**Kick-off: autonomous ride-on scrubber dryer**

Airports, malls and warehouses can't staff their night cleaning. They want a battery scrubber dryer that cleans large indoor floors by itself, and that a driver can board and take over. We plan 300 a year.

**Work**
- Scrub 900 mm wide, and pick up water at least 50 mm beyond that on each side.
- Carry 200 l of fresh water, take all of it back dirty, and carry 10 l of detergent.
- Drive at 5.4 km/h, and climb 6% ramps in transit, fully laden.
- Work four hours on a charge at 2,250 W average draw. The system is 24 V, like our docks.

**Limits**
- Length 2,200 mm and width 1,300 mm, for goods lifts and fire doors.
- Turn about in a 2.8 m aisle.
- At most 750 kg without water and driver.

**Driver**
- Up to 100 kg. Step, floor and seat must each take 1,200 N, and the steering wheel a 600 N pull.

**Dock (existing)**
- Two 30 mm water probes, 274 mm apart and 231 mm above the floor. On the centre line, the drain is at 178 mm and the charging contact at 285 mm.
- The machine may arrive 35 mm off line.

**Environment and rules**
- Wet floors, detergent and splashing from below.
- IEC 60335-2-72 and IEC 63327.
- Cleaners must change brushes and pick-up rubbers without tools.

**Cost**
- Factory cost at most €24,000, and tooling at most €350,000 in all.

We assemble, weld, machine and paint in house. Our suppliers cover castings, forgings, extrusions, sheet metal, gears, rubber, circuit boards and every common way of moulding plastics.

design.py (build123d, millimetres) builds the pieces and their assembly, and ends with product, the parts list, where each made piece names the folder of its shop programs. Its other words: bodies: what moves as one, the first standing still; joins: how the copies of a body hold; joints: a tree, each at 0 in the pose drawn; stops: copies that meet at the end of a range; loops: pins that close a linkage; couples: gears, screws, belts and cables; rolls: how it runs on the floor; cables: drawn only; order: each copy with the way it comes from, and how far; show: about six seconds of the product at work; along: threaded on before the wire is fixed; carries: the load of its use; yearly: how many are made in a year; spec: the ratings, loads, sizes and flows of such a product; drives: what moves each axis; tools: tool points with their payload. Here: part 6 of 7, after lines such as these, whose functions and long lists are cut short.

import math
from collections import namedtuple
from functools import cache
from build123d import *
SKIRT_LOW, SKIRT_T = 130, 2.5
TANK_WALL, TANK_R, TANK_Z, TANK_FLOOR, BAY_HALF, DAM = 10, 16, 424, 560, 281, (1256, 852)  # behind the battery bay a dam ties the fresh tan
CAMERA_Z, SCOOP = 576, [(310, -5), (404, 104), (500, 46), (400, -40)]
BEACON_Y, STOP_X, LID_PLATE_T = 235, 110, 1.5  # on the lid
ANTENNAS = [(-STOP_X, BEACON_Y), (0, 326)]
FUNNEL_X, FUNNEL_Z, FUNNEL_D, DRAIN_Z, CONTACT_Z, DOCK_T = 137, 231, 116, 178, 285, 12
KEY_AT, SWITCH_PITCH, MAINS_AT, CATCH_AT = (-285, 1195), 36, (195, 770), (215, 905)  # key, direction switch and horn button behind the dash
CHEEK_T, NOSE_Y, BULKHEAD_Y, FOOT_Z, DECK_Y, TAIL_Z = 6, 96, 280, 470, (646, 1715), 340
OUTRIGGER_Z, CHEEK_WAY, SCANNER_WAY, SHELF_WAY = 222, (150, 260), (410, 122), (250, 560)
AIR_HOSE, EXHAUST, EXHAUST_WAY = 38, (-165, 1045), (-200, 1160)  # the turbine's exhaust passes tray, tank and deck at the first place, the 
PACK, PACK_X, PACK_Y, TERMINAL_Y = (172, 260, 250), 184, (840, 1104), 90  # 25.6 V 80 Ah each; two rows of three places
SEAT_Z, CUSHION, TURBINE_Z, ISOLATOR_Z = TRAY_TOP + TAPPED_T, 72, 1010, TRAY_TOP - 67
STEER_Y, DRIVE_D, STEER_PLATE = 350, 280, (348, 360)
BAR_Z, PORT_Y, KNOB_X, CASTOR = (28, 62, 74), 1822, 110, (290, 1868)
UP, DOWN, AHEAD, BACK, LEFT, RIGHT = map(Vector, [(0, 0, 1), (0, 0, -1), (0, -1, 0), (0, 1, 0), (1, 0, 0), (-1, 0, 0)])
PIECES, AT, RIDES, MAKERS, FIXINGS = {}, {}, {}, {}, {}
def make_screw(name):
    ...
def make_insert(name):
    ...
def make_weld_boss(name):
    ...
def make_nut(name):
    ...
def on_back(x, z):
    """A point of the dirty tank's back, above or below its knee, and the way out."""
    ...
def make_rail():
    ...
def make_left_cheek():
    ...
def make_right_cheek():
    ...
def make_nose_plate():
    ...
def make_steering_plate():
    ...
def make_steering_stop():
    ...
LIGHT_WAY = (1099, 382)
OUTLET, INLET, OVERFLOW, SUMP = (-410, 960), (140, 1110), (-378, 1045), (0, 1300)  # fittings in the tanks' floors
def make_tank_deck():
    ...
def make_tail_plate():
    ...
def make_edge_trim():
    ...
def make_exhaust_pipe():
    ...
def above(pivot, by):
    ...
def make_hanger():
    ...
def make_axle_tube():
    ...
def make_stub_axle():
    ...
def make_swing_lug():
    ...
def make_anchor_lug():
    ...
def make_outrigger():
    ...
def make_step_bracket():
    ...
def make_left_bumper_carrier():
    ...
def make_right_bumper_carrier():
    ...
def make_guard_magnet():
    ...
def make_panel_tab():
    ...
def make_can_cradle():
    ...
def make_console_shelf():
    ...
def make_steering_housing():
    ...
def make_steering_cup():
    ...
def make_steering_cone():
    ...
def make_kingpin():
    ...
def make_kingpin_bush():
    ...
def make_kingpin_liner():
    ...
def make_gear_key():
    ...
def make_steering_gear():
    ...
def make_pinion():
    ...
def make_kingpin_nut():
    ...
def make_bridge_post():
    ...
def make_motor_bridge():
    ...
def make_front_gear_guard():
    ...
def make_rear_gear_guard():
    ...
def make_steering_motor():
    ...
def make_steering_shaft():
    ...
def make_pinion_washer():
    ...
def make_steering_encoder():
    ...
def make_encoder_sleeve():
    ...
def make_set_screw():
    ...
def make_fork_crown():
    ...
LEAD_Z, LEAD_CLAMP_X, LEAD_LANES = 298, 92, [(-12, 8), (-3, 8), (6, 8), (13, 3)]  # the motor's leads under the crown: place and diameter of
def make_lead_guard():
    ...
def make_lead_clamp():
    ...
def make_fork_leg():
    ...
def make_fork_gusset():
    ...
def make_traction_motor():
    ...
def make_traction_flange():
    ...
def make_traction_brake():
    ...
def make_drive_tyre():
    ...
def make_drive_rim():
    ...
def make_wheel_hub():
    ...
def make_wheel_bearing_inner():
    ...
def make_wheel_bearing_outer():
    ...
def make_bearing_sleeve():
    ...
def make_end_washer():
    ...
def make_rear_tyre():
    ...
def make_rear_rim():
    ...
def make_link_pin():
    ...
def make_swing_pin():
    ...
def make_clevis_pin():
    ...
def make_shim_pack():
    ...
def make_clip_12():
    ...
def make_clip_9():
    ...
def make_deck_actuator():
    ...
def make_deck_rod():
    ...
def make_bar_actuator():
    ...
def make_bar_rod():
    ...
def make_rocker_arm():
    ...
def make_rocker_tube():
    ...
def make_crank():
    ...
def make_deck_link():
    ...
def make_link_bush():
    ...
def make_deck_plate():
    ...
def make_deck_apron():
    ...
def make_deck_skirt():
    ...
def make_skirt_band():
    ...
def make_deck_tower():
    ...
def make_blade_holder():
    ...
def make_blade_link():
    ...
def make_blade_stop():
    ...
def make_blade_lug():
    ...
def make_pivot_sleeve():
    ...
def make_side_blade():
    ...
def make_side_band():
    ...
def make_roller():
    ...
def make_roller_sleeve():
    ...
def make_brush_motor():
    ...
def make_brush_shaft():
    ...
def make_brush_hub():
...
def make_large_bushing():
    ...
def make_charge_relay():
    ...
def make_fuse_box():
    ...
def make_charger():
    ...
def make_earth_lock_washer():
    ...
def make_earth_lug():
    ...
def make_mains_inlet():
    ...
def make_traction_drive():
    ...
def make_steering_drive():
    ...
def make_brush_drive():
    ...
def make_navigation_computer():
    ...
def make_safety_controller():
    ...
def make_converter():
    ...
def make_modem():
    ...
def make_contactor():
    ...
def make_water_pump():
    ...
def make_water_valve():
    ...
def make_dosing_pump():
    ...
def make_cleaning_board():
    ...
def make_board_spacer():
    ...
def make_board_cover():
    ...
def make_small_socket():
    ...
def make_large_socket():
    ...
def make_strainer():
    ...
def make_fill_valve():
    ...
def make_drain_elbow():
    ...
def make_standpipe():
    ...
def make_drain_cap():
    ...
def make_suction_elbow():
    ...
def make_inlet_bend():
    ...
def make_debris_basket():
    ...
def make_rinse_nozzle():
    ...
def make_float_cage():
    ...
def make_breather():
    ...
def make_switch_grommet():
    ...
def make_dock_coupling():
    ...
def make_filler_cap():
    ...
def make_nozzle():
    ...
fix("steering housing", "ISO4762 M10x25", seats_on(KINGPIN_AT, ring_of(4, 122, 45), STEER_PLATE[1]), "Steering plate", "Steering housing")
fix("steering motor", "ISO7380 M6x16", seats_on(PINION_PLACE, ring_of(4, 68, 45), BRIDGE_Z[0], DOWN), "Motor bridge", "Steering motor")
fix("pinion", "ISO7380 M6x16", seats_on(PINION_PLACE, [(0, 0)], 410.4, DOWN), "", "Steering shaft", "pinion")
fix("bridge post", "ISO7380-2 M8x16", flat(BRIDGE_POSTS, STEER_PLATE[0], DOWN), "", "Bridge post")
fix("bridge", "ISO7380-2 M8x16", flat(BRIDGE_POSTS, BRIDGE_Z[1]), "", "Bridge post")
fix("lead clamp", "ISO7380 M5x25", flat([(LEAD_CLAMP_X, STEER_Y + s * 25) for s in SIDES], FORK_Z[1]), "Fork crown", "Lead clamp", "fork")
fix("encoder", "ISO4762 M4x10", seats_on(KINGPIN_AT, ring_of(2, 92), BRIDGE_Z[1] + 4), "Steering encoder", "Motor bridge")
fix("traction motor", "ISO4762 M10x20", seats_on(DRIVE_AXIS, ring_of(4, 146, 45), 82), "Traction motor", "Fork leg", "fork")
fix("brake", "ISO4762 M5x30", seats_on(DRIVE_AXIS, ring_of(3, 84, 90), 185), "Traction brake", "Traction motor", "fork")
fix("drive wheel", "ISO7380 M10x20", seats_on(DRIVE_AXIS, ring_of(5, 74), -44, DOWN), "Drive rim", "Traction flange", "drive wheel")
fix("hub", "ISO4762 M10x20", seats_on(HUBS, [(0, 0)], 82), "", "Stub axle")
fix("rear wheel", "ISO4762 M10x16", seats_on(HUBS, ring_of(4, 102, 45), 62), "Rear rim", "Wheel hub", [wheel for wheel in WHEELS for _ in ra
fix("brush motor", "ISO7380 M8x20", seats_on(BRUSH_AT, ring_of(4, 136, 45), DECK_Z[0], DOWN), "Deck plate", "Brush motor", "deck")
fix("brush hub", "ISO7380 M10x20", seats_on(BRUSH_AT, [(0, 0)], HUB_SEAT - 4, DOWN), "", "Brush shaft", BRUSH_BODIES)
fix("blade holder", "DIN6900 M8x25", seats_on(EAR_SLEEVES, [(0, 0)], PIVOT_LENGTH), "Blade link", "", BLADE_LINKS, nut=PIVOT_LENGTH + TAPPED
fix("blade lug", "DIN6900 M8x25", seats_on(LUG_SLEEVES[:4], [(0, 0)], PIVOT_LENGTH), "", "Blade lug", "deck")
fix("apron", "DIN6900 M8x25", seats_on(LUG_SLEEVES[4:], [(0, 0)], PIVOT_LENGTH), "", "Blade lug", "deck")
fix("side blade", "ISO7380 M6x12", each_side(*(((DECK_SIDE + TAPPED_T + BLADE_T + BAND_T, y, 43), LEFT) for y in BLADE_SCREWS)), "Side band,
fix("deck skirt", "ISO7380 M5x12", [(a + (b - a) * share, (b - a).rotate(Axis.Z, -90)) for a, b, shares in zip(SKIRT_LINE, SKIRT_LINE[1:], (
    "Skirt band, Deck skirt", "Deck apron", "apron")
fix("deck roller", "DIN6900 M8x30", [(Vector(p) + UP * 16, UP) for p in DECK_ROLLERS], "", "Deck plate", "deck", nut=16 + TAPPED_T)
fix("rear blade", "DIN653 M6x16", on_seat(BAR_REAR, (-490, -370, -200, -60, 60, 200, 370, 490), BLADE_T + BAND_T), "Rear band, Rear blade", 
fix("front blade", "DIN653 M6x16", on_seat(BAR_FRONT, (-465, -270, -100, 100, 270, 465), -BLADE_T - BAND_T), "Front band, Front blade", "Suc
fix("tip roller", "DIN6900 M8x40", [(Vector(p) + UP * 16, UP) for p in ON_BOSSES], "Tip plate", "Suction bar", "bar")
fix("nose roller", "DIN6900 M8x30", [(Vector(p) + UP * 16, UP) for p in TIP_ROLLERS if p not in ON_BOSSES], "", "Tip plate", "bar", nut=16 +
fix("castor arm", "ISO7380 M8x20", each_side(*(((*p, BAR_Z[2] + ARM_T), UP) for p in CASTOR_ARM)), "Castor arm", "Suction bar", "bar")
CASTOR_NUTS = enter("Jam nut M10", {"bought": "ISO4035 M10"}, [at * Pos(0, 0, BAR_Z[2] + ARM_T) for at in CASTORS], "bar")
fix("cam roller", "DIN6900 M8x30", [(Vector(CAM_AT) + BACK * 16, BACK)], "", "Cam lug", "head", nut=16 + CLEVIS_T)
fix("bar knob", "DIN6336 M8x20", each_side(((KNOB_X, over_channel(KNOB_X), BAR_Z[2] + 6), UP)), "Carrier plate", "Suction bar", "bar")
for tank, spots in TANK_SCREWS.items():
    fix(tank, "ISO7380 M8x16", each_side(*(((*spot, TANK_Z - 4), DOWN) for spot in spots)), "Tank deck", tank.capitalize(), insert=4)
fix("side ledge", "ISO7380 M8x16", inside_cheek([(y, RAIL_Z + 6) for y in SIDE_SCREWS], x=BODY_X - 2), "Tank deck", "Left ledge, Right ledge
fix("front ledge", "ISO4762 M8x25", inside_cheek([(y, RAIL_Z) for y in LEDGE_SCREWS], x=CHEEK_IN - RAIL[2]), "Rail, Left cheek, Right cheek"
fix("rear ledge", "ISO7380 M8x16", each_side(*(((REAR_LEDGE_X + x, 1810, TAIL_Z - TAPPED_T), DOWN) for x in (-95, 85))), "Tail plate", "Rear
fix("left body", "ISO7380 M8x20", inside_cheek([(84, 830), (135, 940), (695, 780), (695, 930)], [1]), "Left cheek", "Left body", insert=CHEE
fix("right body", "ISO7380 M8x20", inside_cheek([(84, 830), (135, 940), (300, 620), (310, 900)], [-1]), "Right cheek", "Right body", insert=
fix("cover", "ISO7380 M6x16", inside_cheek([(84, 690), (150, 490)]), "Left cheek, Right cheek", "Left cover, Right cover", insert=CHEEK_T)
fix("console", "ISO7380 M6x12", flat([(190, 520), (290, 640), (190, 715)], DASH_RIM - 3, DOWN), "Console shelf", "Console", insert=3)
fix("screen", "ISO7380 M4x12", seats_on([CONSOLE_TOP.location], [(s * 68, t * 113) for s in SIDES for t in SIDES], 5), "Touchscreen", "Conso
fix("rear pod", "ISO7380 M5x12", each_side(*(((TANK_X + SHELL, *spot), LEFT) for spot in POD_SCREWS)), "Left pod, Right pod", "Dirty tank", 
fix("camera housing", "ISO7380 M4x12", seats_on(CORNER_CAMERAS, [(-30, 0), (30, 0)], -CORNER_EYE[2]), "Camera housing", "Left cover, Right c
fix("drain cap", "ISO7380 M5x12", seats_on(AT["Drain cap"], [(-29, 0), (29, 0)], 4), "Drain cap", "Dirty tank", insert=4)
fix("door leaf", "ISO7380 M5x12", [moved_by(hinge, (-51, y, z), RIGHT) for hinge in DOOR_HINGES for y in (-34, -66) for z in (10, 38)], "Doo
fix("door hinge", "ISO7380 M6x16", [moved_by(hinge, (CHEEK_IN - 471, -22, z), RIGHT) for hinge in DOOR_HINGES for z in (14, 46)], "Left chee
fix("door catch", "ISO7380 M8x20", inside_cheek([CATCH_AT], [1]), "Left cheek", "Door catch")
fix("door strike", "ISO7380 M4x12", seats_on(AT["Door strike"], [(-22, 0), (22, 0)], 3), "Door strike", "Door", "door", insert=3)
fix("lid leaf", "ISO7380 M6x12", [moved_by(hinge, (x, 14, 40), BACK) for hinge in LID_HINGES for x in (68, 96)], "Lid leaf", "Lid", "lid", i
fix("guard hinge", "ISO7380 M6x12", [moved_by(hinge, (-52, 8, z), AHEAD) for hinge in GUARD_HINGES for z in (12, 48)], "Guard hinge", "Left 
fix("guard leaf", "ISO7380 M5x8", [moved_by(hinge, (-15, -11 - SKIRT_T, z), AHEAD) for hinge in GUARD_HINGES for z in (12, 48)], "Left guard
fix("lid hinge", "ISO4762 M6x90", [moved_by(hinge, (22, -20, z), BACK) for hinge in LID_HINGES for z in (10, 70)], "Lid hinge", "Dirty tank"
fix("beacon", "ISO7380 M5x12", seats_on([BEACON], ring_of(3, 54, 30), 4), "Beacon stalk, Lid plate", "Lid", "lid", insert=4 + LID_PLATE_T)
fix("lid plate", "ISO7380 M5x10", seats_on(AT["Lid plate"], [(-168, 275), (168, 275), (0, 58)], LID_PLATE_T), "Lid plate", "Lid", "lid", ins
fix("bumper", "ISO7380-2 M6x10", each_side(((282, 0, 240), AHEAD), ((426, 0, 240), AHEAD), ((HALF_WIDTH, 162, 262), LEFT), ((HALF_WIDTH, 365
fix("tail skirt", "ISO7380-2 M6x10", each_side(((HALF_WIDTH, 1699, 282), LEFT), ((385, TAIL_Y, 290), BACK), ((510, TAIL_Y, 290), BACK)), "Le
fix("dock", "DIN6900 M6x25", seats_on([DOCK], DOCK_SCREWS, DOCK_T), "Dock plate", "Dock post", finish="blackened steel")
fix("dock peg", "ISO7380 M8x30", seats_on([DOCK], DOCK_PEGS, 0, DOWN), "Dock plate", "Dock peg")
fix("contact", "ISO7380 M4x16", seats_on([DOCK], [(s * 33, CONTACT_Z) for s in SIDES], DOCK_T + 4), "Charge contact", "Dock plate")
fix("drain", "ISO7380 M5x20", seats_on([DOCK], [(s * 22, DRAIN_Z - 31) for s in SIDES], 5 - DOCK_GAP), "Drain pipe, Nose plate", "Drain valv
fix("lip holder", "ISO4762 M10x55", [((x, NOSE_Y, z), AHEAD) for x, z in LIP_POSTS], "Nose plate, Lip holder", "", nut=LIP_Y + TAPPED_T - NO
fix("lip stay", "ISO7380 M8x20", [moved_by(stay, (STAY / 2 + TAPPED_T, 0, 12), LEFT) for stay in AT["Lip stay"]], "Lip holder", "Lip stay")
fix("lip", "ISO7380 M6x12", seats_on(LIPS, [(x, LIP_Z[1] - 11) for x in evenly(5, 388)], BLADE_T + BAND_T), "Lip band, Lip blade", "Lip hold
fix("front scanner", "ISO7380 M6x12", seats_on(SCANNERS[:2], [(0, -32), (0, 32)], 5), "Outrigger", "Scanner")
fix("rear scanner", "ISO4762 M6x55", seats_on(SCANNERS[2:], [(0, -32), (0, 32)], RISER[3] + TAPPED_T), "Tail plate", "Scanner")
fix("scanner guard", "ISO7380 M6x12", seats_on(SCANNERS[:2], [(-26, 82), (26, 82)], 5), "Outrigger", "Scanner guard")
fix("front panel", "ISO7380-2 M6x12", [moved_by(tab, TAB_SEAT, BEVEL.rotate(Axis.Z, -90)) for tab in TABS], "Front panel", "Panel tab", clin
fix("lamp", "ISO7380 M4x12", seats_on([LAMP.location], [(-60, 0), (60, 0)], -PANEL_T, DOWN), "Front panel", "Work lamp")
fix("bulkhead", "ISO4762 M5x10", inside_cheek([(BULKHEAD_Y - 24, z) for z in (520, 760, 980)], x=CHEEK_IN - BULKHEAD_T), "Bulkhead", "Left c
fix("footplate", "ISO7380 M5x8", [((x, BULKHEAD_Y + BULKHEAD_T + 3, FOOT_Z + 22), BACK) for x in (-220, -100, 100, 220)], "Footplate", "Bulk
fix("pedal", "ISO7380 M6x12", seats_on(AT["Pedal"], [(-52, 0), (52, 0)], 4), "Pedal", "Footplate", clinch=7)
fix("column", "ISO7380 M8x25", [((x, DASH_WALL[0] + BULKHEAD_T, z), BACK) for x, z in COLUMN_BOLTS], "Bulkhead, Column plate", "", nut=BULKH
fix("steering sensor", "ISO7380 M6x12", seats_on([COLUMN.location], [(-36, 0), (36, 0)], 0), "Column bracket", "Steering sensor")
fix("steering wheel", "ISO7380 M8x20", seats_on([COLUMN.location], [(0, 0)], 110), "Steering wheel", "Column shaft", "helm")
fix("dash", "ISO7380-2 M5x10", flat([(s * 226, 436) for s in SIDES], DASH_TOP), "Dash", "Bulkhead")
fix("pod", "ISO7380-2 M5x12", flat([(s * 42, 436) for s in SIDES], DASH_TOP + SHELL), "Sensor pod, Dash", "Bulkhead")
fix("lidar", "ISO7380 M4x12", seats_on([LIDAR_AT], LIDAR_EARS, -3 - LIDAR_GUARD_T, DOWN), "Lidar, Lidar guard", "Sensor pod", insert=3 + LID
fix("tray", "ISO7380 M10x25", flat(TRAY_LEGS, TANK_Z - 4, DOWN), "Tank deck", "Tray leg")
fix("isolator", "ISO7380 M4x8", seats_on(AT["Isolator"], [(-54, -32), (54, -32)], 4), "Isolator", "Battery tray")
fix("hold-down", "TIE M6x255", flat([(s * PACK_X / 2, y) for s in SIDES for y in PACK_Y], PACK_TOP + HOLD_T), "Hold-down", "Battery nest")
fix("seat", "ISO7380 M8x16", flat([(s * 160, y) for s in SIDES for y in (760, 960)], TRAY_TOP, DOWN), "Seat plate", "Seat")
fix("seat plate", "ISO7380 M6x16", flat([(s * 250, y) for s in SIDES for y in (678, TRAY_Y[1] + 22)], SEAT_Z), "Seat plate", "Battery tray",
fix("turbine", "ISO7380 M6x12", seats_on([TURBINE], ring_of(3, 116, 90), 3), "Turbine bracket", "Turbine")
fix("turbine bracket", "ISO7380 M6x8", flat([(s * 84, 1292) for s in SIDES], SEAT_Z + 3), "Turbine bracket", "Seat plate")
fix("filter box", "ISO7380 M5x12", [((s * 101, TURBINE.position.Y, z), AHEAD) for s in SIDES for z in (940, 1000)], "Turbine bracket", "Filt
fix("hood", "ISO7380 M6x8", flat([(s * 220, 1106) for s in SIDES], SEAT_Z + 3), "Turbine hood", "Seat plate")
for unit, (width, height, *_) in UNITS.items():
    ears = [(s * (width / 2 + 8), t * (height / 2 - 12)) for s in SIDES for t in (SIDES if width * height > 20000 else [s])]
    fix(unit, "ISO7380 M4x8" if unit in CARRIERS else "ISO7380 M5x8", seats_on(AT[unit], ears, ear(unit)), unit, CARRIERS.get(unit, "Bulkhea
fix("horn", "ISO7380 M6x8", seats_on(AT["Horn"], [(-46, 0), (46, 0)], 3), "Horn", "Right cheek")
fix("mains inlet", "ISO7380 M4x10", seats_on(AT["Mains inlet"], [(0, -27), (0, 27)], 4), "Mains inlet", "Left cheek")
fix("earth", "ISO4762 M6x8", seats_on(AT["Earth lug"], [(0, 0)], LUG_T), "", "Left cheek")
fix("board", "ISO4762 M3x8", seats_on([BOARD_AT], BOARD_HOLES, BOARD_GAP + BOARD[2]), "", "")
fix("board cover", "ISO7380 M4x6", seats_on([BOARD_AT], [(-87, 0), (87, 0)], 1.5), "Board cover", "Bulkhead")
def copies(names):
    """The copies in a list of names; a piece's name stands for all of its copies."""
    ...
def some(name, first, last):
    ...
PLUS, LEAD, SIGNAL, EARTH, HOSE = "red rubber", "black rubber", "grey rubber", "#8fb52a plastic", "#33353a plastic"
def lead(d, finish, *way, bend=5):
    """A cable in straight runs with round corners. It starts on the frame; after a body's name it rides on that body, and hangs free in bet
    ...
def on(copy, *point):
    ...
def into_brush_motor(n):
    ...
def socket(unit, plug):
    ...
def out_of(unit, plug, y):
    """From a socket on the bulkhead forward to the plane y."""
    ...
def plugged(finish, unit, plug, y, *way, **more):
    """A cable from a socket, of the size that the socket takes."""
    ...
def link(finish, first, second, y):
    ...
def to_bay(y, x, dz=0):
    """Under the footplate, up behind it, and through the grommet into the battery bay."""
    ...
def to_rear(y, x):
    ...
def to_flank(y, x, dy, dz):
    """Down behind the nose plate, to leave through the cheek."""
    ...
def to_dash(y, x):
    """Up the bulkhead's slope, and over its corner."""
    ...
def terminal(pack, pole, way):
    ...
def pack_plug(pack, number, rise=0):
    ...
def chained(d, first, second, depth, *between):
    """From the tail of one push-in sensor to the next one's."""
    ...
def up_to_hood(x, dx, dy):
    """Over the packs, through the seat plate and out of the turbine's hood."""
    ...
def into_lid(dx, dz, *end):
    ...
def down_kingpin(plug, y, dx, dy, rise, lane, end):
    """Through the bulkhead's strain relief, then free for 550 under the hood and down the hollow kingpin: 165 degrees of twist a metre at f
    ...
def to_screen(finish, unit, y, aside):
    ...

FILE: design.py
def to_scanner(s, n):
    way = (s * SCANNER_WAY[0], SCANNER_WAY[1])
    return [(s * 350, CHEEK_WAY[0] + 6, 255), (*way, 255), (*way, 190), on(f"Scanner-{n}", -s * 48, 10, -32)]


def flank(s, n, side):
    """What each side has alike: corner camera, sonars, lights, scanner and rear camera."""
    sonars, eye, (wall, outward) = copies(some("Sonar", 4 * n - 3, 4 * n)), f"Rear camera-{n}", flipped(SCOOP_WALL.origin, SCOOP_WALL.z_dir, s)
    back = [(s * 250, 1736, DUCT_Z), (s * 250, 1738, 534), on_back(s * 385, 690)[0] + BACK * 6, (s * 385, POD_WAY[0] - 10, POD_WAY[1] - 60), (s * 385, *POD_WAY), (s * 490, *POD_WAY)]
    x = 197 + 5 * n
    return [
        plugged(SIGNAL, "Navigation computer", f"{side}_corner", 124, (s * 296, 124, 900), (s * 296, 121, CAMERA_Z + 2), wall - outward * 32, wall + outward * 5),
        lead(2.5, SIGNAL, *out_of("Cleaning board", 11 + n, 115), (s * 304, 115, 860), (s * 304, 115, CAMERA_Z - 3), (s * 350, 115, CAMERA_Z - 3), on(sonars[2], -1.5, 0, -30), on(sonars[2], -1.5, 0, -9)),
        chained(2.5, sonars[2], sonars[3], 9, (s * 345, 125, 520)), chained(2.5, sonars[3], sonars[0], 9, (s * 342, 62, 700)), chained(2.5, sonars[0], sonars[1], 9),
        lead(3, LEAD, (s * 240, 34, PANEL_LIGHT[1]), (s * 240, 70, PANEL_LIGHT[1]), (s * 240, 70, 520), (s * 240, 142, 440), (s * 240, 142, CHEEK_WAY[1]), (s * 345, 142, CHEEK_WAY[1]),
             (s * 345, 50, BUMPER_LIGHT[1]), (s * 345, SKIRT_T + 10, BUMPER_LIGHT[1])),
        lead(3, LEAD, (s * 365, SKIRT_T + 10, BUMPER_LIGHT[1]), (s * 365, 200, BUMPER_LIGHT[1]), (s * 365, 330, 235), (s * 365, 560, 235), (s * 365, 700, 360), (s * 340, 840, 410), (s * 340, 1020, 410), (s * 365, *LIGHT_WAY),
             on(f"Side light-{n}", 0, 0, -38), on(f"Side light-{n}", 0, 0, -14)),
        plugged(SIGNAL, "Safety controller", side, 104 + 4 * n, *to_flank(104 + 4 * n, s * 271, 6, -5), *to_scanner(s, n)),
        plugged(SIGNAL, "Navigation computer", f"{side}_rear", 84 + 5 * n, *to_rear(84 + 5 * n, x), (x, 1600 + 8 * n, DUCT_Z), (s * 250, 1690, DUCT_Z), *back, on(eye, 0, 0, -34), on(eye, 0, 0, -18)),
    ]


def below(unit, plug, z):
    """Down from a socket under the tank deck."""
    start = socket(unit, plug)
    return [start, Vector(start.X, start.Y, z)]


BOARD_SOCKETS = [*((x, -37) for x in range(-42, 43, 12)), *((x, 37) for x in range(-42, 43, 21))]
CABLES = [
    # the packs in parallel; plus leaves through the isolator and its fuse
    *(lead(14, finish, terminal(pack, pole, LEFT), terminal(pack + 1, pole, RIGHT)) for pack in (1, 2, 4) for pole, finish in ((1, PLUS), (-1, LEAD))),
    lead(14, LEAD, terminal(2, -1, BACK), terminal(4, -1, AHEAD)),
    lead(14, PLUS, terminal(4, 1, RIGHT), (-252, PACK_Y[1] + TERMINAL_Y, BAY_Z), (-252, PACK_Y[0] - TERMINAL_Y, BAY_Z), terminal(1, 1, RIGHT), bend=3.2),
    lead(16, PLUS, terminal(2, 1, AHEAD), on("Isolator-1", 0, BAY_Z - ISOLATOR_Z, -10)),
    plugged(PLUS, "Contactor", "battery", 146, (166, 146, 600), (166, 146, 446), (166, 604, 446), (166, 668, 560), (166, 676, ISOLATOR_Z), on("Isolator-1", 45, 0, 20), bend=3.2),
    plugged(LEAD, "Fuse box", "minus", 128, *to_bay(128, 246), (246, PACK_Y[0] + TERMINAL_Y, BAY_Z), terminal(3, -1, LEFT), bend=3.1),
    link(PLUS, ("Contactor", "out"), ("Fuse box", "plus"), 110),
    # the control supply passes the contactor by, and is switched by the key
    link(LEAD, ("Contactor", "control"), ("Fuse box", "control"), 172),
    plugged(LEAD, "Fuse box", "key", 160, (KEY_AT[0], 160, 940), (KEY_AT[0], 200, 1040), (KEY_AT[0], 300, 1105), on("Key switch-1", 0, 0, -108), on("Key switch-1", 0, 0, -40)),
    # charging, from dock or mains, also passes it by; the dock's contacts are dead until its pilot closes their relay
    *(plugged(finish, "Charge relay", plug, 150, (lane, 150, 480), (lane, 150, CONTACT_Z), (x, 150, CONTACT_Z), (x, 40, CONTACT_Z), bend=3.2)
      for finish, plug, x, lane in ((PLUS, "dock_plus", -5.5, -105), (LEAD, "dock_minus", 5.5, 105))),
    plugged(SIGNAL, "Charge relay", "pilot", 135, (0, 135, 480), (0, 135, CONTACT_Z + 8), (0, 40, CONTACT_Z + 8)),
    link(PLUS, ("Charger", "plus"), ("Charge relay", "charger_plus"), 126), link(LEAD, ("Charger", "minus"), ("Charge relay", "charger_minus"), 114),
    link(PLUS, ("Charge relay", "plus"), ("Contactor", "charge"), 92), link(LEAD, ("Charge relay", "minus"), ("Fuse box", "charge"), 140),
    plugged(LEAD, "Charger", "mains", 110, (255, 110, MAINS_AT[1]), (255, MAINS_AT[0], MAINS_AT[1]), on("Mains inlet-1", 0, 0, -30), bend=3.2),
    lead(4, EARTH, on("Mains inlet-1", 0, -15.5, -25), on("Mains inlet-1", 0, -32, -25), on("Earth lug-1", 32, 0, 2.5), on("Earth lug-1", 16, 0, 2.5)),
    link(SIGNAL, ("Safety controller", "charger"), ("Charger", "interlock"), 100), link(SIGNAL, ("Safety controller", "relay"), ("Charge relay", "control"), 156),
    # supplies and CAN on the bulkhead; a black or grey lead without a red mate has its own return core
    link(PLUS, ("Fuse box", "traction_plus"), ("Traction drive", "plus"), 146), link(LEAD, ("Fuse box", "traction_minus"), ("Traction drive", "minus"), 160),
    link(PLUS, ("Fuse box", "brush_plus"), ("Brush drive", "plus"), 146), link(LEAD, ("Fuse box", "brush_minus"), ("Brush drive", "minus"), 168),
    link(LEAD, ("Fuse box", "steering"), ("Steering drive", "supply"), 178), link(LEAD, ("Fuse box", "converter"), ("Converter", "supply"), 184),
    link(LEAD, ("Fuse box", "safety"), ("Safety controller", "supply"), 190), link(LEAD, ("Fuse box", "board"), ("Cleaning board", 9), 196),
    link(LEAD, ("Converter", "computer"), ("Navigation computer", "supply"), 186), link(LEAD, ("Converter", "modem"), ("Modem", "supply"), 210), link(SIGNAL, ("Modem", "computer"), ("Navigation computer", "modem"), 180),
    link(SIGNAL, ("Navigation computer", "safety"), ("Safety controller", "computer"), 194), link(SIGNAL, ("Safety controller", "drives"), ("Steering drive", "bus"), 190),
    link(SIGNAL, ("Steering drive", "onward"), ("Brush drive", "bus"), 194), link(SIGNAL, ("Brush drive", "onward"), ("Traction drive", "bus"), 186), link(SIGNAL, ("Traction drive", "board"), ("Cleaning board", 10), 134),
    # traction and steering
    *(down_kingpin(plug, y, dx, dy, rise, lane, (129, 218)) for (plug, y, dx, dy, rise), (lane, _) in zip((("u", 172, -2.5, -4.3, -4), ("v", 163, 5, 0, 0), ("w", 154, -2.5, 4.3, 5)), LEAD_LANES)),
    down_kingpin("brake", 180, -7, 0, 0, LEAD_LANES[3][0], (175, 190)),
    plugged(LEAD, "Steering drive", "motor", 120, on("Steering motor-1", 100, 0, 540), on("Steering motor-1", 52, 0, 540)),
    plugged(SIGNAL, "Steering drive", "encoder", 144, (25, 144, 560), (25, 144, 464), (25, 290, 464), (0, 300, 464), (0, STEER_Y - 36, 464), bend=3.2),
    # brushes, turbine and actuators
    plugged(LEAD, "Brush drive", "left", 132, *to_rear(132, CLAMPS[0][0]), (*above(CLAMPS[0], 10), DUCT_Z), "deck", *into_brush_motor(1)),
    plugged(LEAD, "Brush drive", "right", 118, *to_rear(118, 187), (187, 500, DUCT_Z), (187, 540, 392), (CLAMPS[1][0], 570, 392), (CLAMPS[1][0], 620, DUCT_Z), (*above(CLAMPS[1], 10), DUCT_Z), "deck", *into_brush_motor(2)),
    plugged(LEAD, "Brush drive", "turbine", 104, *to_bay(104, 232), (232, 760, BAY_Z), (232, 860, BAY_Z + 20), (232, 960, BAY_Z + 20), (232, 1060, BAY_Z + 5), (TURBINE_WAY[0], 1060, BAY_Z + 5), (*TURBINE_WAY, BAY_Z + 5), (*TURBINE_WAY, TURBINE_Z), (46, TURBINE_WAY[1], TURBINE_Z), bend=3.2),
    plugged(LEAD, "Brush drive", "deck", 96, *to_rear(96, 167), (167, 995, DUCT_Z), (112, 1064, DUCT_Z), (112, 1200, DUCT_Z), (CLAMPS[2][0], 1300, DUCT_Z), (*above(CLAMPS[2], 10), DUCT_Z), "deck actuator", on("Deck actuator-1", 45, 42, 110), on("Deck actuator-1", 21, 42, 110)),
    plugged(LEAD, "Brush drive", "bar", 90, *to_rear(90, 161), (161, 990, DUCT_Z), (CLAMPS[3][0], 1060, DUCT_Z), (*above(CLAMPS[3], 10), DUCT_Z), "bar actuator", on("Bar actuator-1", -45, 42, 110), on("Bar actuator-1", -21, 42, 110)),
    # safety circuit
    plugged(SIGNAL, "Safety controller", "dash", 190, *to_dash(190, DASH_STOP[0]), (*DASH_STOP, 1175), on("Stop base-1", 0, 0, -40)),
    plugged(SIGNAL, "Safety controller", "lid", 122, *to_bay(122, 223), *up_to_hood(223, 3, -2), *into_lid(3, 0, (STOP_X, 125, 58), (STOP_X, 195, 35), (STOP_X, BEACON_Y, 35), (STOP_X, BEACON_Y, PLATE_TOP - 40))),
    plugged(SIGNAL, "Safety controller", "rear", 130, *to_flank(130, -262, 6, 4), (-385, 156, 264), (-385, 330, 235), (-385, 560, 235), (-385, 700, 340), (-350, 800, 400), (-350, 1620, 400),
            (-350, 1620, 262), (-350, 1808, 262), on("Scanner-3", -48, 0, -32)),
    plugged(SIGNAL, "Safety controller", "pedal", 170, (PEDAL_WAY[0], 170, 560), (PEDAL_WAY[0], 170, 446), (*PEDAL_WAY, 446), (*PEDAL_WAY, FOOT_Z + 14), on("Pedal-1", -40, PEDAL_WAY[1] - PEDAL_AT[1], 14), bend=3.2),
    *(plugged(SIGNAL, "Safety controller", plug, y, (x, y, 1040), (x, 300, 1105), on(switch, 0, 0, -90), on(switch, 0, 0, -40))
      for plug, y, x, switch in (("direction", 184, -273, "Direction switch-1"), ("button", 178, -279, "Horn button-1"))),
    plugged(LEAD, "Safety controller", "horn", 126, (-250, 126, 600), (-250, 126, 440), (-250, 150, 320), (-296, 200, 310), on("Horn-1", -70, 0, 16), on("Horn-1", -36, 0, 16)),
    plugged(SIGNAL, "Safety controller", "helm", 198, (0, 198, 1052), (0, 300, 1112), on("Steering sensor-1", 0, 0, -80), on("Steering sensor-1", 0, 0, -55)),
    plugged(SIGNAL, "Safety controller", "seat", 138, *to_bay(138, 208, 4), (208, 790, BAY_Z + 4), (170, SWITCH_WAY[1], BAY_Z + 16), (*SWITCH_WAY, BAY_Z + 16), (*SWITCH_WAY, SEAT_Z)),
    link(SIGNAL, ("Safety controller", "coil"), ("Contactor", "coil"), 178),
    # navigation
    plugged(SIGNAL, "Navigation computer", "front", 198, (-30, 198, 1052), (-30, 315, 1118), (-30, 315, 1245)),
    plugged(SIGNAL, "Navigation computer", "lidar", 202, (-15, 202, 1054), (-15, 313, 1118), (-15, 313, 1170), (0, 237, 1170), on("Lidar-1", 0, 0, 0)),
    to_screen(SIGNAL, "Navigation computer", 174, -3), to_screen(LEAD, "Converter", 204, 3),
    plugged(SIGNAL, "Navigation computer", "packs", 112, *to_bay(112, 208, -4), (208, 776, BAY_Z - 4), (180, 776, BAY_Z + 14), pack_plug(3, 0, 24), pack_plug(3, 0)),
    plugged(SIGNAL, "Navigation computer", "level", 80, *to_rear(80, 212), (212, 1000, DUCT_Z), (INLET[0], 1060, 396), (INLET[0], INLET[1] - 13, 396)),
    *(lead(3, SIGNAL, pack_plug(a, 1), pack_plug(a, 1, 32), pack_plug(b, 0, 32), pack_plug(b, 0)) for a, b in ((3, 2), (2, 1), (1, 4))),
    lead(3, SIGNAL, pack_plug(4, 1), pack_plug(4, 1, 32), pack_plug(5, 0, 12), pack_plug(5, 0)),  # over the turbine's lead, and under those to the hood
    # a twin coaxial lead; its second core runs on to the other antenna
    plugged(LEAD, "Modem", "antennas", 160, *to_bay(160, 213, -4), *up_to_hood(213, 0, 4), *into_lid(0, -4, (ANTENNAS[0][0] - 2, 130, 54), (ANTENNAS[0][0] - 2, BEACON_Y, 54), (ANTENNAS[0][0] - 2, BEACON_Y, PLATE_TOP))),
    lead(3, LEAD, "lid", *(on_rim(x + 2, y, z) for (x, y), z in ((ANTENNAS[0], PLATE_TOP), (ANTENNAS[0], 70), (ANTENNAS[1], 70), (ANTENNAS[1], PLATE_TOP)))),
    *flank(1, 1, "left"), *flank(-1, 2, "right"),
    # the cleaning board's loads
    *(plugged(LEAD, "Cleaning board", number, y, *to_rear(y, x), (x, 980 - 10 * number, DUCT_Z), (90, 1040 + 10 * number, DUCT_Z), (90, end.Y + 50, 320), (end.X, end.Y + 50, 320), (end.X, end.Y, 320), end)
      for number, y, x, end in ((1, 156, 173, socket("Water pump", "power")), (2, 162, 178, socket("Water valve", "power")))),
    plugged(LEAD, "Cleaning board", 8, 166, *to_rear(166, 182), (182, 700, DUCT_Z), (100, 760, DUCT_Z), (90, 870, 340), *below("Dosing pump", "power", 340)[::-1]),
    plugged(LEAD, "Cleaning board", 3, 128, (55, 128, 560), (55, 128, DRAIN_Z + 14)),
    plugged(LEAD, "Cleaning board", 4, 100, (0, 100, 480), CHIN + CHIN_IN * 35, CHIN),
    plugged(LEAD, "Cleaning board", 5, 152, *to_bay(152, 218), *up_to_hood(218, -3, -2), *into_lid(-3, 2, (0, BEACON_Y, 58), (0, BEACON_Y, PLATE_TOP + STALK_TOP + 16))),
    plugged(SIGNAL, "Cleaning board", 6, 166, *to_bay(166, 213, 4), *up_to_hood(213, 0, -6)[:3], (213, LID_WAY[1] - 6, SWITCH_PORT[0].Z), (213, 1370, SWITCH_PORT[0].Z),
            *(SWITCH_PORT[0] + BACK * y for y in (-17, 60)), bend=3.2),
    plugged(LEAD, "Cleaning board", 7, 80, (205, 80, PANEL_LIGHT[1]), (205, 34, PANEL_LIGHT[1])),
    lead(3, LEAD, *((x, y, PANEL_LIGHT[1]) for x, y in ((170, 34), (170, 55), (-170, 55), (-170, 34)))),
]


HOSE_BOW = [(-150, 1880, 730), (-150, 1875, 620), (-115, 1860, 520)]  # of the suction hose
HOSES = [
    # from the dock into the fresh tank, and to the dirty tank's rinse nozzle
    lead(16, HOSE, on("Dock coupling-1", 0, 0, 20), (FUNNEL_X, 185, FUNNEL_Z), (245, 260, 290), (245, 560, 290), (60, 700, 375), (60, INLET[1], 393), on("Fill valve-1", 32, 0, 27)),
    lead(12, HOSE, on("Dock coupling-2", 0, 0, 20), (-FUNNEL_X, 180, FUNNEL_Z), (-250, 255, 310), (-250, 560, 310), (-55, 680, 400), (-55, 1740, 400), on("Rinse nozzle-1", 405, 0, 18), on("Rinse nozzle-1", 26, 0, 18)),
    # from the fresh tank through pump and valve to both brushes; detergent joins at the valve
    lead(10, HOSE, on("Strainer-1", 30, 0, 41), (-345, OUTLET[1], 379), (-345, OUTLET[1], 285), (-212, OUTLET[1], 280), (-212, 1220, 280), *below("Water pump", "tank", 280)[::-1]),
    lead(10, HOSE, *below("Water pump", "out", 300), *below("Water valve", "pump", 300)[::-1]),
    lead(8, HOSE, *below("Water valve", "left", 320), (0, 880, 320), (60, 826, 320), "deck", on("Nozzle-1", 0, 0, 60), on("Nozzle-1", 0, 0, 30)),
    lead(8, HOSE, *below("Water valve", "right", 306), (-60, 900, 306), (-60, 696, 306), (-100, 696, 306), "deck", on("Nozzle-2", 0, 0, 60), on("Nozzle-2", 0, 0, 30)),
    # the detergent leaves its can to the rear, and keeps out of the front bay
    lead(5, HOSE, on("Detergent can-1", -22, -40, 417), (288, 470, 905), (288, 622, 905), (288, 622, 470), (268, 620, 430), (268, 630, DUCT_Z - 12), (80, 740, DUCT_Z - 12), (80, 880, 326), *below("Dosing pump", "can", 326)[::-1]),
    lead(5, HOSE, *below("Dosing pump", "out", 330), *below("Water valve", "detergent", 330)[::-1]),
    # from the turbine's silencer down through the empty place in the battery bay, and through the tank, into the exhaust pipe
    lead(AIR_HOSE, HOSE, on("Turbine-1", *(SILENCER + SPOUT * 62)), (*EXHAUST_WAY, 914), (*EXHAUST_WAY, 800), (*EXHAUST, 615), (*EXHAUST, TANK_Z - 14), bend=3.1),
    # from the suction bar, in a bow that lets it swing and sink, into the dirty tank, and out of it to the dock or by hand
    lead(AIR_HOSE, HOSE, on("Suction elbow-1", 50, 0, 33), on("Suction elbow-1", 110, 0, 33), *HOSE_BOW, "bar", (0, PORT_Y, CUFF_TOP + 30), (0, PORT_Y, CUFF_TOP)),
    lead(30, HOSE, on("Drain elbow-1", 42, 0, 29), (0, 690, 391), (-205, 520, 260), (-205, 126, DRAIN_Z), (-70, 126, DRAIN_Z)),
    lead(30, HOSE, on("Drain elbow-2", 42, 0, 29), on("Drain elbow-2", 246, 0, 29), on("Drain cap-1", 0, 200, 30), on("Drain cap-1", 0, 20, 30)),
]

if __name__ == "__main__":
    assembly = Compound(children=[
        *[at * make_rail() for at in AT["Rail"]],  # Rail
        AT["Left cheek"][0] * make_left_cheek(),  # Left cheek-1
        AT["Right cheek"][0] * make_right_cheek(),  # Right cheek-1
        AT["Nose plate"][0] * make_nose_plate(),  # Nose plate-1
        AT["Steering plate"][0] * make_steering_plate(),  # Steering plate-1
        *[at * make_steering_stop() for at in AT["Steering stop"]],  # Steering stop
        AT["Tank deck"][0] * make_tank_deck(),  # Tank deck-1
        AT["Tail plate"][0] * make_tail_plate(),  # Tail plate-1
        AT["Edge trim"][0] * make_edge_trim(),  # Edge trim-1
        AT["Exhaust pipe"][0] * make_exhaust_pipe(),  # Exhaust pipe-1
        *[at * make_hanger() for at in AT["Hanger"]],  # Hanger
        AT["Axle tube"][0] * make_axle_tube(),  # Axle tube-1
        *[at * make_stub_axle() for at in AT["Stub axle"]],  # Stub axle
        *[at * make_swing_lug() for at in AT["Swing lug"]],  # Swing lug
        *[at * make_anchor_lug() for at in AT["Anchor lug"]],  # Anchor lug
        *[at * make_outrigger() for at in AT["Outrigger"]],  # Outrigger
        *[at * make_step_bracket() for at in AT["Step bracket"]],  # Step bracket
        AT["Left bumper carrier"][0] * make_left_bumper_carrier(),  # Left bumper carrier-1
        AT["Right bumper carrier"][0] * make_right_bumper_carrier(),  # Right bumper carrier-1
        *[at * make_guard_magnet() for at in AT["Guard magnet"]],  # Guard magnet
        *[at * make_panel_tab() for at in AT["Panel tab"]],  # Panel tab
        AT["Can cradle"][0] * make_can_cradle(),  # Can cradle-1
        AT["Console shelf"][0] * make_console_shelf(),  # Console shelf-1
        AT["Steering housing"][0] * make_steering_housing(),  # Steering housing-1
        *[at * make_steering_cup() for at in AT["Steering cup"]],  # Steering cup
        *[at * make_steering_cone() for at in AT["Steering cone"]],  # Steering cone
        AT["Kingpin"][0] * make_kingpin(),  # Kingpin-1
        AT["Kingpin bush"][0] * make_kingpin_bush(),  # Kingpin bush-1
        AT["Kingpin liner"][0] * make_kingpin_liner(),  # Kingpin liner-1
        *[at * make_gear_key() for at in AT["Gear key"]],  # Gear key
        AT["Steering gear"][0] * make_steering_gear(),  # Steering gear-1
        AT["Pinion"][0] * make_pinion(),  # Pinion-1
        AT["Kingpin nut"][0] * make_kingpin_nut(),  # Kingpin nut-1
        *[at * make_bridge_post() for at in AT["Bridge post"]],  # Bridge post
        AT["Motor bridge"][0] * make_motor_bridge(),  # Motor bridge-1
        AT["Front gear guard"][0] * make_front_gear_guard(),  # Front gear guard-1
        AT["Rear gear guard"][0] * make_rear_gear_guard(),  # Rear gear guard-1
        AT["Steering motor"][0] * make_steering_motor(),  # Steering motor-1
        AT["Steering shaft"][0] * make_steering_shaft(),  # Steering shaft-1
        AT["Pinion washer"][0] * make_pinion_washer(),  # Pinion washer-1
        AT["Steering encoder"][0] * make_steering_encoder(),  # Steering encoder-1
        AT["Encoder sleeve"][0] * make_encoder_sleeve(),  # Encoder sleeve-1
        AT["Set screw"][0] * make_set_screw(),  # Set screw-1
        AT["Fork crown"][0] * make_fork_crown(),  # Fork crown-1
        AT["Lead guard"][0] * make_lead_guard(),  # Lead guard-1
        AT["Lead clamp"][0] * make_lead_clamp(),  # Lead clamp-1
        AT["Fork leg"][0] * make_fork_leg(),  # Fork leg-1
        *[at * make_fork_gusset() for at in AT["Fork gusset"]],  # Fork gusset
        AT["Traction motor"][0] * make_traction_motor(),  # Traction motor-1
        AT["Traction flange"][0] * make_traction_flange(),  # Traction flange-1
        AT["Traction brake"][0] * make_traction_brake(),  # Traction brake-1
        AT["Drive tyre"][0] * make_drive_tyre(),  # Drive tyre-1
        AT["Drive rim"][0] * make_drive_rim(),  # Drive rim-1
        *[at * make_wheel_hub() for at in AT["Wheel hub"]],  # Wheel hub
        *[at * make_wheel_bearing_inner() for at in AT["Wheel bearing inner"]],  # Wheel bearing inner
        *[at * make_wheel_bearing_outer() for at in AT["Wheel bearing outer"]],  # Wheel bearing outer
        *[at * make_bearing_sleeve() for at in AT["Bearing sleeve"]],  # Bearing sleeve
        *[at * make_end_washer() for at in AT["End washer"]],  # End washer
        *[at * make_rear_tyre() for at in AT["Rear tyre"]],  # Rear tyre
        *[at * make_rear_rim() for at in AT["Rear rim"]],  # Rear rim
        *[at * make_link_pin() for at in AT["Link pin"]],  # Link pin
        AT["Swing pin"][0] * make_swing_pin(),  # Swing pin-1
        *[at * make_clevis_pin() for at in AT["Clevis pin"]],  # Clevis pin
        *[at * make_shim_pack() for at in AT["Shim pack"]],  # Shim pack
        *[at * make_clip_12() for at in AT["Clip 12"]],  # Clip 12
        *[at * make_clip_9() for at in AT["Clip 9"]],  # Clip 9
        AT["Deck actuator"][0] * make_deck_actuator(),  # Deck actuator-1
        AT["Deck rod"][0] * make_deck_rod(),  # Deck rod-1
        AT["Bar actuator"][0] * make_bar_actuator(),  # Bar actuator-1
        AT["Bar rod"][0] * make_bar_rod(),  # Bar rod-1
        *[at * make_rocker_arm() for at in AT["Rocker arm"]],  # Rocker arm
        AT["Rocker tube"][0] * make_rocker_tube(),  # Rocker tube-1
        *[at * make_crank() for at in AT["Crank"]],  # Crank
        *[at * make_deck_link() for at in AT["Deck link"]],  # Deck link
        *[at * make_link_bush() for at in AT["Link bush"]],  # Link bush
        AT["Deck plate"][0] * make_deck_plate(),  # Deck plate-1
        AT["Deck apron"][0] * make_deck_apron(),  # Deck apron-1
        AT["Deck skirt"][0] * make_deck_skirt(),  # Deck skirt-1
        AT["Skirt band"][0] * make_skirt_band(),  # Skirt band-1
        *[at * make_deck_tower() for at in AT["Deck tower"]],  # Deck tower
        *[at * make_blade_holder() for at in AT["Blade holder"]],  # Blade holder
        *[at * make_blade_link() for at in AT["Blade link"]],  # Blade link
        *[at * make_blade_stop() for at in AT["Blade stop"]],  # Blade stop
        *[at * make_blade_lug() for at in AT["Blade lug"]],  # Blade lug
        *[at * make_pivot_sleeve() for at in AT["Pivot sleeve"]],  # Pivot sleeve
        *[at * make_side_blade() for at in AT["Side blade"]],  # Side blade
        *[at * make_side_band() for at in AT["Side band"]],  # Side band
        *[at * make_roller() for at in AT["Roller"]],  # Roller
        *[at * make_roller_sleeve() for at in AT["Roller sleeve"]],  # Roller sleeve
        *[at * make_brush_motor() for at in AT["Brush motor"]],  # Brush motor
        *[at * make_brush_shaft() for at in AT["Brush shaft"]],  # Brush shaft
        *[at * make_brush_hub() for at in AT["Brush hub"]],  # Brush hub
        *[at * make_brush_ring() for at in AT["Brush ring"]],  # Brush ring
        *[at * make_brush() for at in AT["Brush"]],  # Brush
        *[at * make_brush_magnet() for at in AT["Brush magnet"]],  # Brush magnet
        AT["Post block"][0] * make_post_block(),  # Post block-1
        AT["Swing stop"][0] * make_swing_stop(),  # Swing stop-1
        *[at * make_post_plate() for at in AT["Post plate"]],  # Post plate
        AT["Bar link"][0] * make_bar_link(),  # Bar link-1
        AT["Pitch link"][0] * make_pitch_link(),  # Pitch link-1
        *[at * make_bar_bush() for at in AT["Bar bush"]],  # Bar bush
        AT["Carrier plate"][0] * make_carrier_plate(),  # Carrier plate-1
        AT["Roll block"][0] * make_roll_block(),  # Roll block-1
        *[at * make_carrier_cheek() for at in AT["Carrier cheek"]],  # Carrier cheek
        AT["Cam lug"][0] * make_cam_lug(),  # Cam lug-1
        AT["Roll stop"][0] * make_roll_stop(),  # Roll stop-1
        *[at * make_centring_ramp() for at in AT["Centring ramp"]],  # Centring ramp
        AT["Suction bar"][0] * make_suction_bar(),  # Suction bar-1
        *[at * make_tip_plate() for at in AT["Tip plate"]],  # Tip plate
        AT["Hose cuff"][0] * make_hose_cuff(),  # Hose cuff-1
        AT["Rear blade"][0] * make_rear_blade(),  # Rear blade-1
        AT["Front blade"][0] * make_front_blade(),  # Front blade-1
        AT["Rear band"][0] * make_rear_band(),  # Rear band-1
        AT["Front band"][0] * make_front_band(),  # Front band-1
        *[at * make_castor_arm() for at in AT["Castor arm"]],  # Castor arm
        *[at * make_castor_fork() for at in AT["Castor fork"]],  # Castor fork
        *[at * make_castor_wheel() for at in AT["Castor wheel"]],  # Castor wheel
        AT["Fresh tank"][0] * make_fresh_tank(),  # Fresh tank-1
        AT["Dirty tank"][0] * make_dirty_tank(),  # Dirty tank-1
        AT["Left body"][0] * make_left_body(),  # Left body-1
        AT["Right body"][0] * make_right_body(),  # Right body-1
        AT["Left cover"][0] * make_left_cover(),  # Left cover-1
        AT["Right cover"][0] * make_right_cover(),  # Right cover-1
        AT["Door"][0] * make_door(),  # Door-1
        AT["Front ledge"][0] * make_front_ledge(),  # Front ledge-1
        AT["Left ledge"][0] * make_left_ledge(),  # Left ledge-1
        AT["Right ledge"][0] * make_right_ledge(),  # Right ledge-1
        *[at * make_rear_ledge() for at in AT["Rear ledge"]],  # Rear ledge
        AT["Console"][0] * make_console(),  # Console-1
        AT["Lid"][0] * make_lid(),  # Lid-1
        AT["Lid plate"][0] * make_lid_plate(),  # Lid plate-1
        *[at * make_antenna() for at in AT["Antenna"]],  # Antenna
        AT["Lid grille"][0] * make_lid_grille(),  # Lid grille-1
        AT["Hatch seal"][0] * make_hatch_seal(),  # Hatch seal-1
        *[at * make_door_hinge() for at in AT["Door hinge"]],  # Door hinge
        *[at * make_door_leaf() for at in AT["Door leaf"]],  # Door leaf
        AT["Door catch"][0] * make_door_catch(),  # Door catch-1
        AT["Door strike"][0] * make_door_strike(),  # Door strike-1
        *[at * make_lid_hinge() for at in AT["Lid hinge"]],  # Lid hinge
        *[at * make_lid_leaf() for at in AT["Lid leaf"]],  # Lid leaf
        *[at * make_guard_hinge() for at in AT["Guard hinge"]],  # Guard hinge
        *[at * make_guard_leaf() for at in AT["Guard leaf"]],  # Guard leaf
        AT["Left bumper"][0] * make_left_bumper(),  # Left bumper-1
        AT["Right bumper"][0] * make_right_bumper(),  # Right bumper-1
        AT["Left guard"][0] * make_left_guard(),  # Left guard-1
        AT["Right guard"][0] * make_right_guard(),  # Right guard-1
        AT["Left tail skirt"][0] * make_left_tail_skirt(),  # Left tail skirt-1
        AT["Right tail skirt"][0] * make_right_tail_skirt(),  # Right tail skirt-1
        *[at * make_status_light() for at in AT["Status light"]],  # Status light
        *[at * make_side_light() for at in AT["Side light"]],  # Side light
        AT["Dock plate"][0] * make_dock_plate(),  # Dock plate-1
        *[at * make_dock_funnel() for at in AT["Dock funnel"]],  # Dock funnel
        *[at * make_dock_peg() for at in AT["Dock peg"]],  # Dock peg
        *[at * make_dock_post() for at in AT["Dock post"]],  # Dock post
        AT["Drain pipe"][0] * make_drain_pipe(),  # Drain pipe-1
        AT["Drain hood"][0] * make_drain_hood(),  # Drain hood-1
        AT["Drain valve"][0] * make_drain_valve(),  # Drain valve-1
        AT["Charge contact"][0] * make_charge_contact(),  # Charge contact-1
        AT["Lip holder"][0] * make_lip_holder(),  # Lip holder-1
        *[at * make_lip_post() for at in AT["Lip post"]],  # Lip post
        *[at * make_lip_stay() for at in AT["Lip stay"]],  # Lip stay
        *[at * make_lip_blade() for at in AT["Lip blade"]],  # Lip blade
        *[at * make_lip_band() for at in AT["Lip band"]],  # Lip band
        AT["Scanner riser"][0] * make_scanner_riser(),  # Scanner riser-1
        *[at * make_scanner() for at in AT["Scanner"]],  # Scanner
        *[at * make_scanner_guard() for at in AT["Scanner guard"]],  # Scanner guard
        AT["Front panel"][0] * make_front_panel(),  # Front panel-1
        AT["Badge plate"][0] * make_badge_plate(),  # Badge plate-1
        AT["Lamp guard"][0] * make_lamp_guard(),  # Lamp guard-1
        AT["Work lamp"][0] * make_work_lamp(),  # Work lamp-1
        AT["Dash"][0] * make_dash(),  # Dash-1
        AT["Sensor pod"][0] * make_sensor_pod(),  # Sensor pod-1
        AT["Left pod"][0] * make_left_pod(),  # Left pod-1
        AT["Right pod"][0] * make_right_pod(),  # Right pod-1
        *[at * make_rear_camera() for at in AT["Rear camera"]],  # Rear camera
        AT["Front camera"][0] * make_front_camera(),  # Front camera-1
        *[at * make_camera_housing() for at in AT["Camera housing"]],  # Camera housing
        *[at * make_corner_camera() for at in AT["Corner camera"]],  # Corner camera
        *[at * make_sonar() for at in AT["Sonar"]],  # Sonar
        AT["Lidar"][0] * make_lidar(),  # Lidar-1
        AT["Lidar guard"][0] * make_lidar_guard(),  # Lidar guard-1
        AT["Bulkhead"][0] * make_bulkhead(),  # Bulkhead-1
        AT["Footplate"][0] * make_footplate(),  # Footplate-1
        AT["Kingpin hood"][0] * make_kingpin_hood(),  # Kingpin hood-1
        AT["Pedal"][0] * make_pedal(),  # Pedal-1
        AT["Column bracket"][0] * make_column_bracket(),  # Column bracket-1
        AT["Column plate"][0] * make_column_plate(),  # Column plate-1
        AT["Steering sensor"][0] * make_steering_sensor(),  # Steering sensor-1
        AT["Column shaft"][0] * make_column_shaft(),  # Column shaft-1
        AT["Steering wheel"][0] * make_steering_wheel(),  # Steering wheel-1
        AT["Touchscreen"][0] * make_touchscreen(),  # Touchscreen-1
        *[at * make_stop_base() for at in AT["Stop base"]],  # Stop base
        *[at * make_stop_button() for at in AT["Stop button"]],  # Stop button
        AT["Key switch"][0] * make_key_switch(),  # Key switch-1
        AT["Direction switch"][0] * make_direction_switch(),  # Direction switch-1
        AT["Horn button"][0] * make_horn_button(),  # Horn button-1
        AT["Horn"][0] * make_horn(),  # Horn-1
        *[at * make_ring_nut() for at in AT["Ring nut"]],  # Ring nut
        AT["Beacon stalk"][0] * make_beacon_stalk(),  # Beacon stalk-1
        AT["Beacon base"][0] * make_beacon_base(),  # Beacon base-1
        AT["Beacon lens"][0] * make_beacon_lens(),  # Beacon lens-1
        AT["Seat"][0] * make_seat(),  # Seat-1
        AT["Detergent can"][0] * make_detergent_can(),  # Detergent can-1
        AT["Battery tray"][0] * make_battery_tray(),  # Battery tray-1
        *[at * make_tray_leg() for at in AT["Tray leg"]],  # Tray leg
        AT["Bay grommet"][0] * make_bay_grommet(),  # Bay grommet-1
        AT["Isolator"][0] * make_isolator(),  # Isolator-1
        *[at * make_battery() for at in AT["Battery"]],  # Battery
        *[at * make_terminal_cap() for at in AT["Terminal cap"]],  # Terminal cap
        AT["Battery nest"][0] * make_battery_nest(),  # Battery nest-1
        *[at * make_hold_down() for at in AT["Hold-down"]],  # Hold-down
        AT["Seat plate"][0] * make_seat_plate(),  # Seat plate-1
        AT["Turbine bracket"][0] * make_turbine_bracket(),  # Turbine bracket-1
        AT["Turbine"][0] * make_turbine(),  # Turbine-1
        AT["Filter box"][0] * make_filter_box(),  # Filter box-1
        AT["Turbine gasket"][0] * make_turbine_gasket(),  # Turbine gasket-1
        AT["Dust filter"][0] * make_dust_filter(),  # Dust filter-1
        AT["Turbine hood"][0] * make_turbine_hood(),  # Turbine hood-1
        *[at * make_small_bushing() for at in AT["Small bushing"]],  # Small bushing
        *[at * make_light_bushing() for at in AT["Light bushing"]],  # Light bushing
        AT["Bulkhead bushing"][0] * make_bulkhead_bushing(),  # Bulkhead bushing-1
        AT["Seat plate bushing"][0] * make_seat_plate_bushing(),  # Seat plate bushing-1
        AT["Tray bushing"][0] * make_tray_bushing(),  # Tray bushing-1
        *[at * make_cable_clamp() for at in AT["Cable clamp"]],  # Cable clamp
        *[at * make_scanner_bushing() for at in AT["Scanner bushing"]],  # Scanner bushing
        *[at * make_middle_bushing() for at in AT["Middle bushing"]],  # Middle bushing
        *[at * make_large_bushing() for at in AT["Large bushing"]],  # Large bushing
        AT["Charge relay"][0] * make_charge_relay(),  # Charge relay-1
        AT["Fuse box"][0] * make_fuse_box(),  # Fuse box-1
        AT["Charger"][0] * make_charger(),  # Charger-1
        AT["Earth lock washer"][0] * make_earth_lock_washer(),  # Earth lock washer-1
        AT["Earth lug"][0] * make_earth_lug(),  # Earth lug-1
        AT["Mains inlet"][0] * make_mains_inlet(),  # Mains inlet-1
        AT["Traction drive"][0] * make_traction_drive(),  # Traction drive-1
        AT["Steering drive"][0] * make_steering_drive(),  # Steering drive-1
        AT["Brush drive"][0] * make_brush_drive(),  # Brush drive-1
        AT["Navigation computer"][0] * make_navigation_computer(),  # Navigation computer-1
        AT["Safety controller"][0] * make_safety_controller(),  # Safety controller-1
        AT["Converter"][0] * make_converter(),  # Converter-1
        AT["Modem"][0] * make_modem(),  # Modem-1
        AT["Contactor"][0] * make_contactor(),  # Contactor-1
        AT["Water pump"][0] * make_water_pump(),  # Water pump-1
        AT["Water valve"][0] * make_water_valve(),  # Water valve-1
        AT["Dosing pump"][0] * make_dosing_pump(),  # Dosing pump-1
        AT["Cleaning board"][0] * make_cleaning_board(),  # Cleaning board-1
        *[at * make_board_spacer() for at in AT["Board spacer"]],  # Board spacer
        AT["Board cover"][0] * make_board_cover(),  # Board cover-1
        *[at * make_small_socket() for at in AT["Small socket"]],  # Small socket
        *[at * make_large_socket() for at in AT["Large socket"]],  # Large socket
        AT["Strainer"][0] * make_strainer(),  # Strainer-1
        AT["Fill valve"][0] * make_fill_valve(),  # Fill valve-1
        *[at * make_drain_elbow() for at in AT["Drain elbow"]],  # Drain elbow
        AT["Standpipe"][0] * make_standpipe(),  # Standpipe-1
        AT["Drain cap"][0] * make_drain_cap(),  # Drain cap-1
        AT["Suction elbow"][0] * make_suction_elbow(),  # Suction elbow-1
        AT["Inlet bend"][0] * make_inlet_bend(),  # Inlet bend-1
        AT["Debris basket"][0] * make_debris_basket(),  # Debris basket-1
        AT["Rinse nozzle"][0] * make_rinse_nozzle(),  # Rinse nozzle-1
        AT["Float cage"][0] * make_float_cage(),  # Float cage-1
        AT["Breather"][0] * make_breather(),  # Breather-1
        AT["Switch grommet"][0] * make_switch_grommet(),  # Switch grommet-1
        *[at * make_dock_coupling() for at in AT["Dock coupling"]],  # Dock coupling
        AT["Filler cap"][0] * make_filler_cap(),  # Filler cap-1
        *[at * make_nozzle() for at in AT["Nozzle"]],  # Nozzle
        *[at * make_screw("Cap screw M10x25") for at in AT["Cap screw M10x25"]],  # Cap screw M10x25
        *[at * make_screw("Button screw M6x16") for at in AT["Button screw M6x16"]],  # Button screw M6x16
        *[at * make_screw("Flange screw M8x16") for at in AT["Flange screw M8x16"]],  # Flange screw M8x16
        *[at * make_screw("Button screw M5x25") for at in AT["Button screw M5x25"]],  # Button screw M5x25
        *[at * make_screw("Cap screw M4x10") for at in AT["Cap screw M4x10"]],  # Cap screw M4x10
        *[at * make_screw("Cap screw M10x20") for at in AT["Cap screw M10x20"]],  # Cap screw M10x20
        *[at * make_screw("Cap screw M5x30") for at in AT["Cap screw M5x30"]],  # Cap screw M5x30
        *[at * make_screw("Button screw M10x20") for at in AT["Button screw M10x20"]],  # Button screw M10x20
        *[at * make_screw("Cap screw M10x16") for at in AT["Cap screw M10x16"]],  # Cap screw M10x16
        *[at * make_screw("Button screw M8x20") for at in AT["Button screw M8x20"]],  # Button screw M8x20
        *[at * make_screw("Combi screw M8x25") for at in AT["Combi screw M8x25"]],  # Combi screw M8x25
        *[at * make_nut("Lock nut M8") for at in AT["Lock nut M8"]],  # Lock nut M8
        *[at * make_screw("Button screw M6x12") for at in AT["Button screw M6x12"]],  # Button screw M6x12
        *[at * make_screw("Button screw M5x12") for at in AT["Button screw M5x12"]],  # Button screw M5x12
        *[at * make_screw("Combi screw M8x30") for at in AT["Combi screw M8x30"]],  # Combi screw M8x30
        *[at * make_nut("Jam nut M8") for at in AT["Jam nut M8"]],  # Jam nut M8
        *[at * make_screw("Thumb screw M6x16") for at in AT["Thumb screw M6x16"]],  # Thumb screw M6x16
        *[at * make_screw("Combi screw M8x40") for at in AT["Combi screw M8x40"]],  # Combi screw M8x40
        *[at * make_nut("Jam nut M10") for at in AT["Jam nut M10"]],  # Jam nut M10
        *[at * make_screw("Bar knob M8x20") for at in AT["Bar knob M8x20"]],  # Bar knob M8x20
        *[at * make_screw("Button screw M8x16") for at in AT["Button screw M8x16"]],  # Button screw M8x16
        *[at * make_insert("Insert M8") for at in AT["Insert M8"]],  # Insert M8
        *[at * make_weld_boss("Weld boss M8") for at in AT["Weld boss M8"]],  # Weld boss M8
        *[at * make_screw("Cap screw M8x25") for at in AT["Cap screw M8x25"]],  # Cap screw M8x25
        *[at * make_insert("Insert M6") for at in AT["Insert M6"]],  # Insert M6
        *[at * make_screw("Button screw M4x12") for at in AT["Button screw M4x12"]],  # Button screw M4x12
        *[at * make_insert("Insert M4") for at in AT["Insert M4"]],  # Insert M4
        *[at * make_insert("Insert M5") for at in AT["Insert M5"]],  # Insert M5
        *[at * make_weld_boss("Weld boss M5") for at in AT["Weld boss M5"]],  # Weld boss M5
        *[at * make_screw("Button screw M5x8") for at in AT["Button screw M5x8"]],  # Button screw M5x8
        *[at * make_screw("Cap screw M6x90") for at in AT["Cap screw M6x90"]],  # Cap screw M6x90
        *[at * make_weld_boss("Weld boss M6") for at in AT["Weld boss M6"]],  # Weld boss M6
        *[at * make_screw("Button screw M5x10") for at in AT["Button screw M5x10"]],  # Button screw M5x10
        *[at * make_screw("Flange screw M6x10") for at in AT["Flange screw M6x10"]],  # Flange screw M6x10
        *[at * make_screw("Combi screw M6x25") for at in AT["Combi screw M6x25"]],  # Combi screw M6x25
        *[at * make_screw("Button screw M8x30") for at in AT["Button screw M8x30"]],  # Button screw M8x30
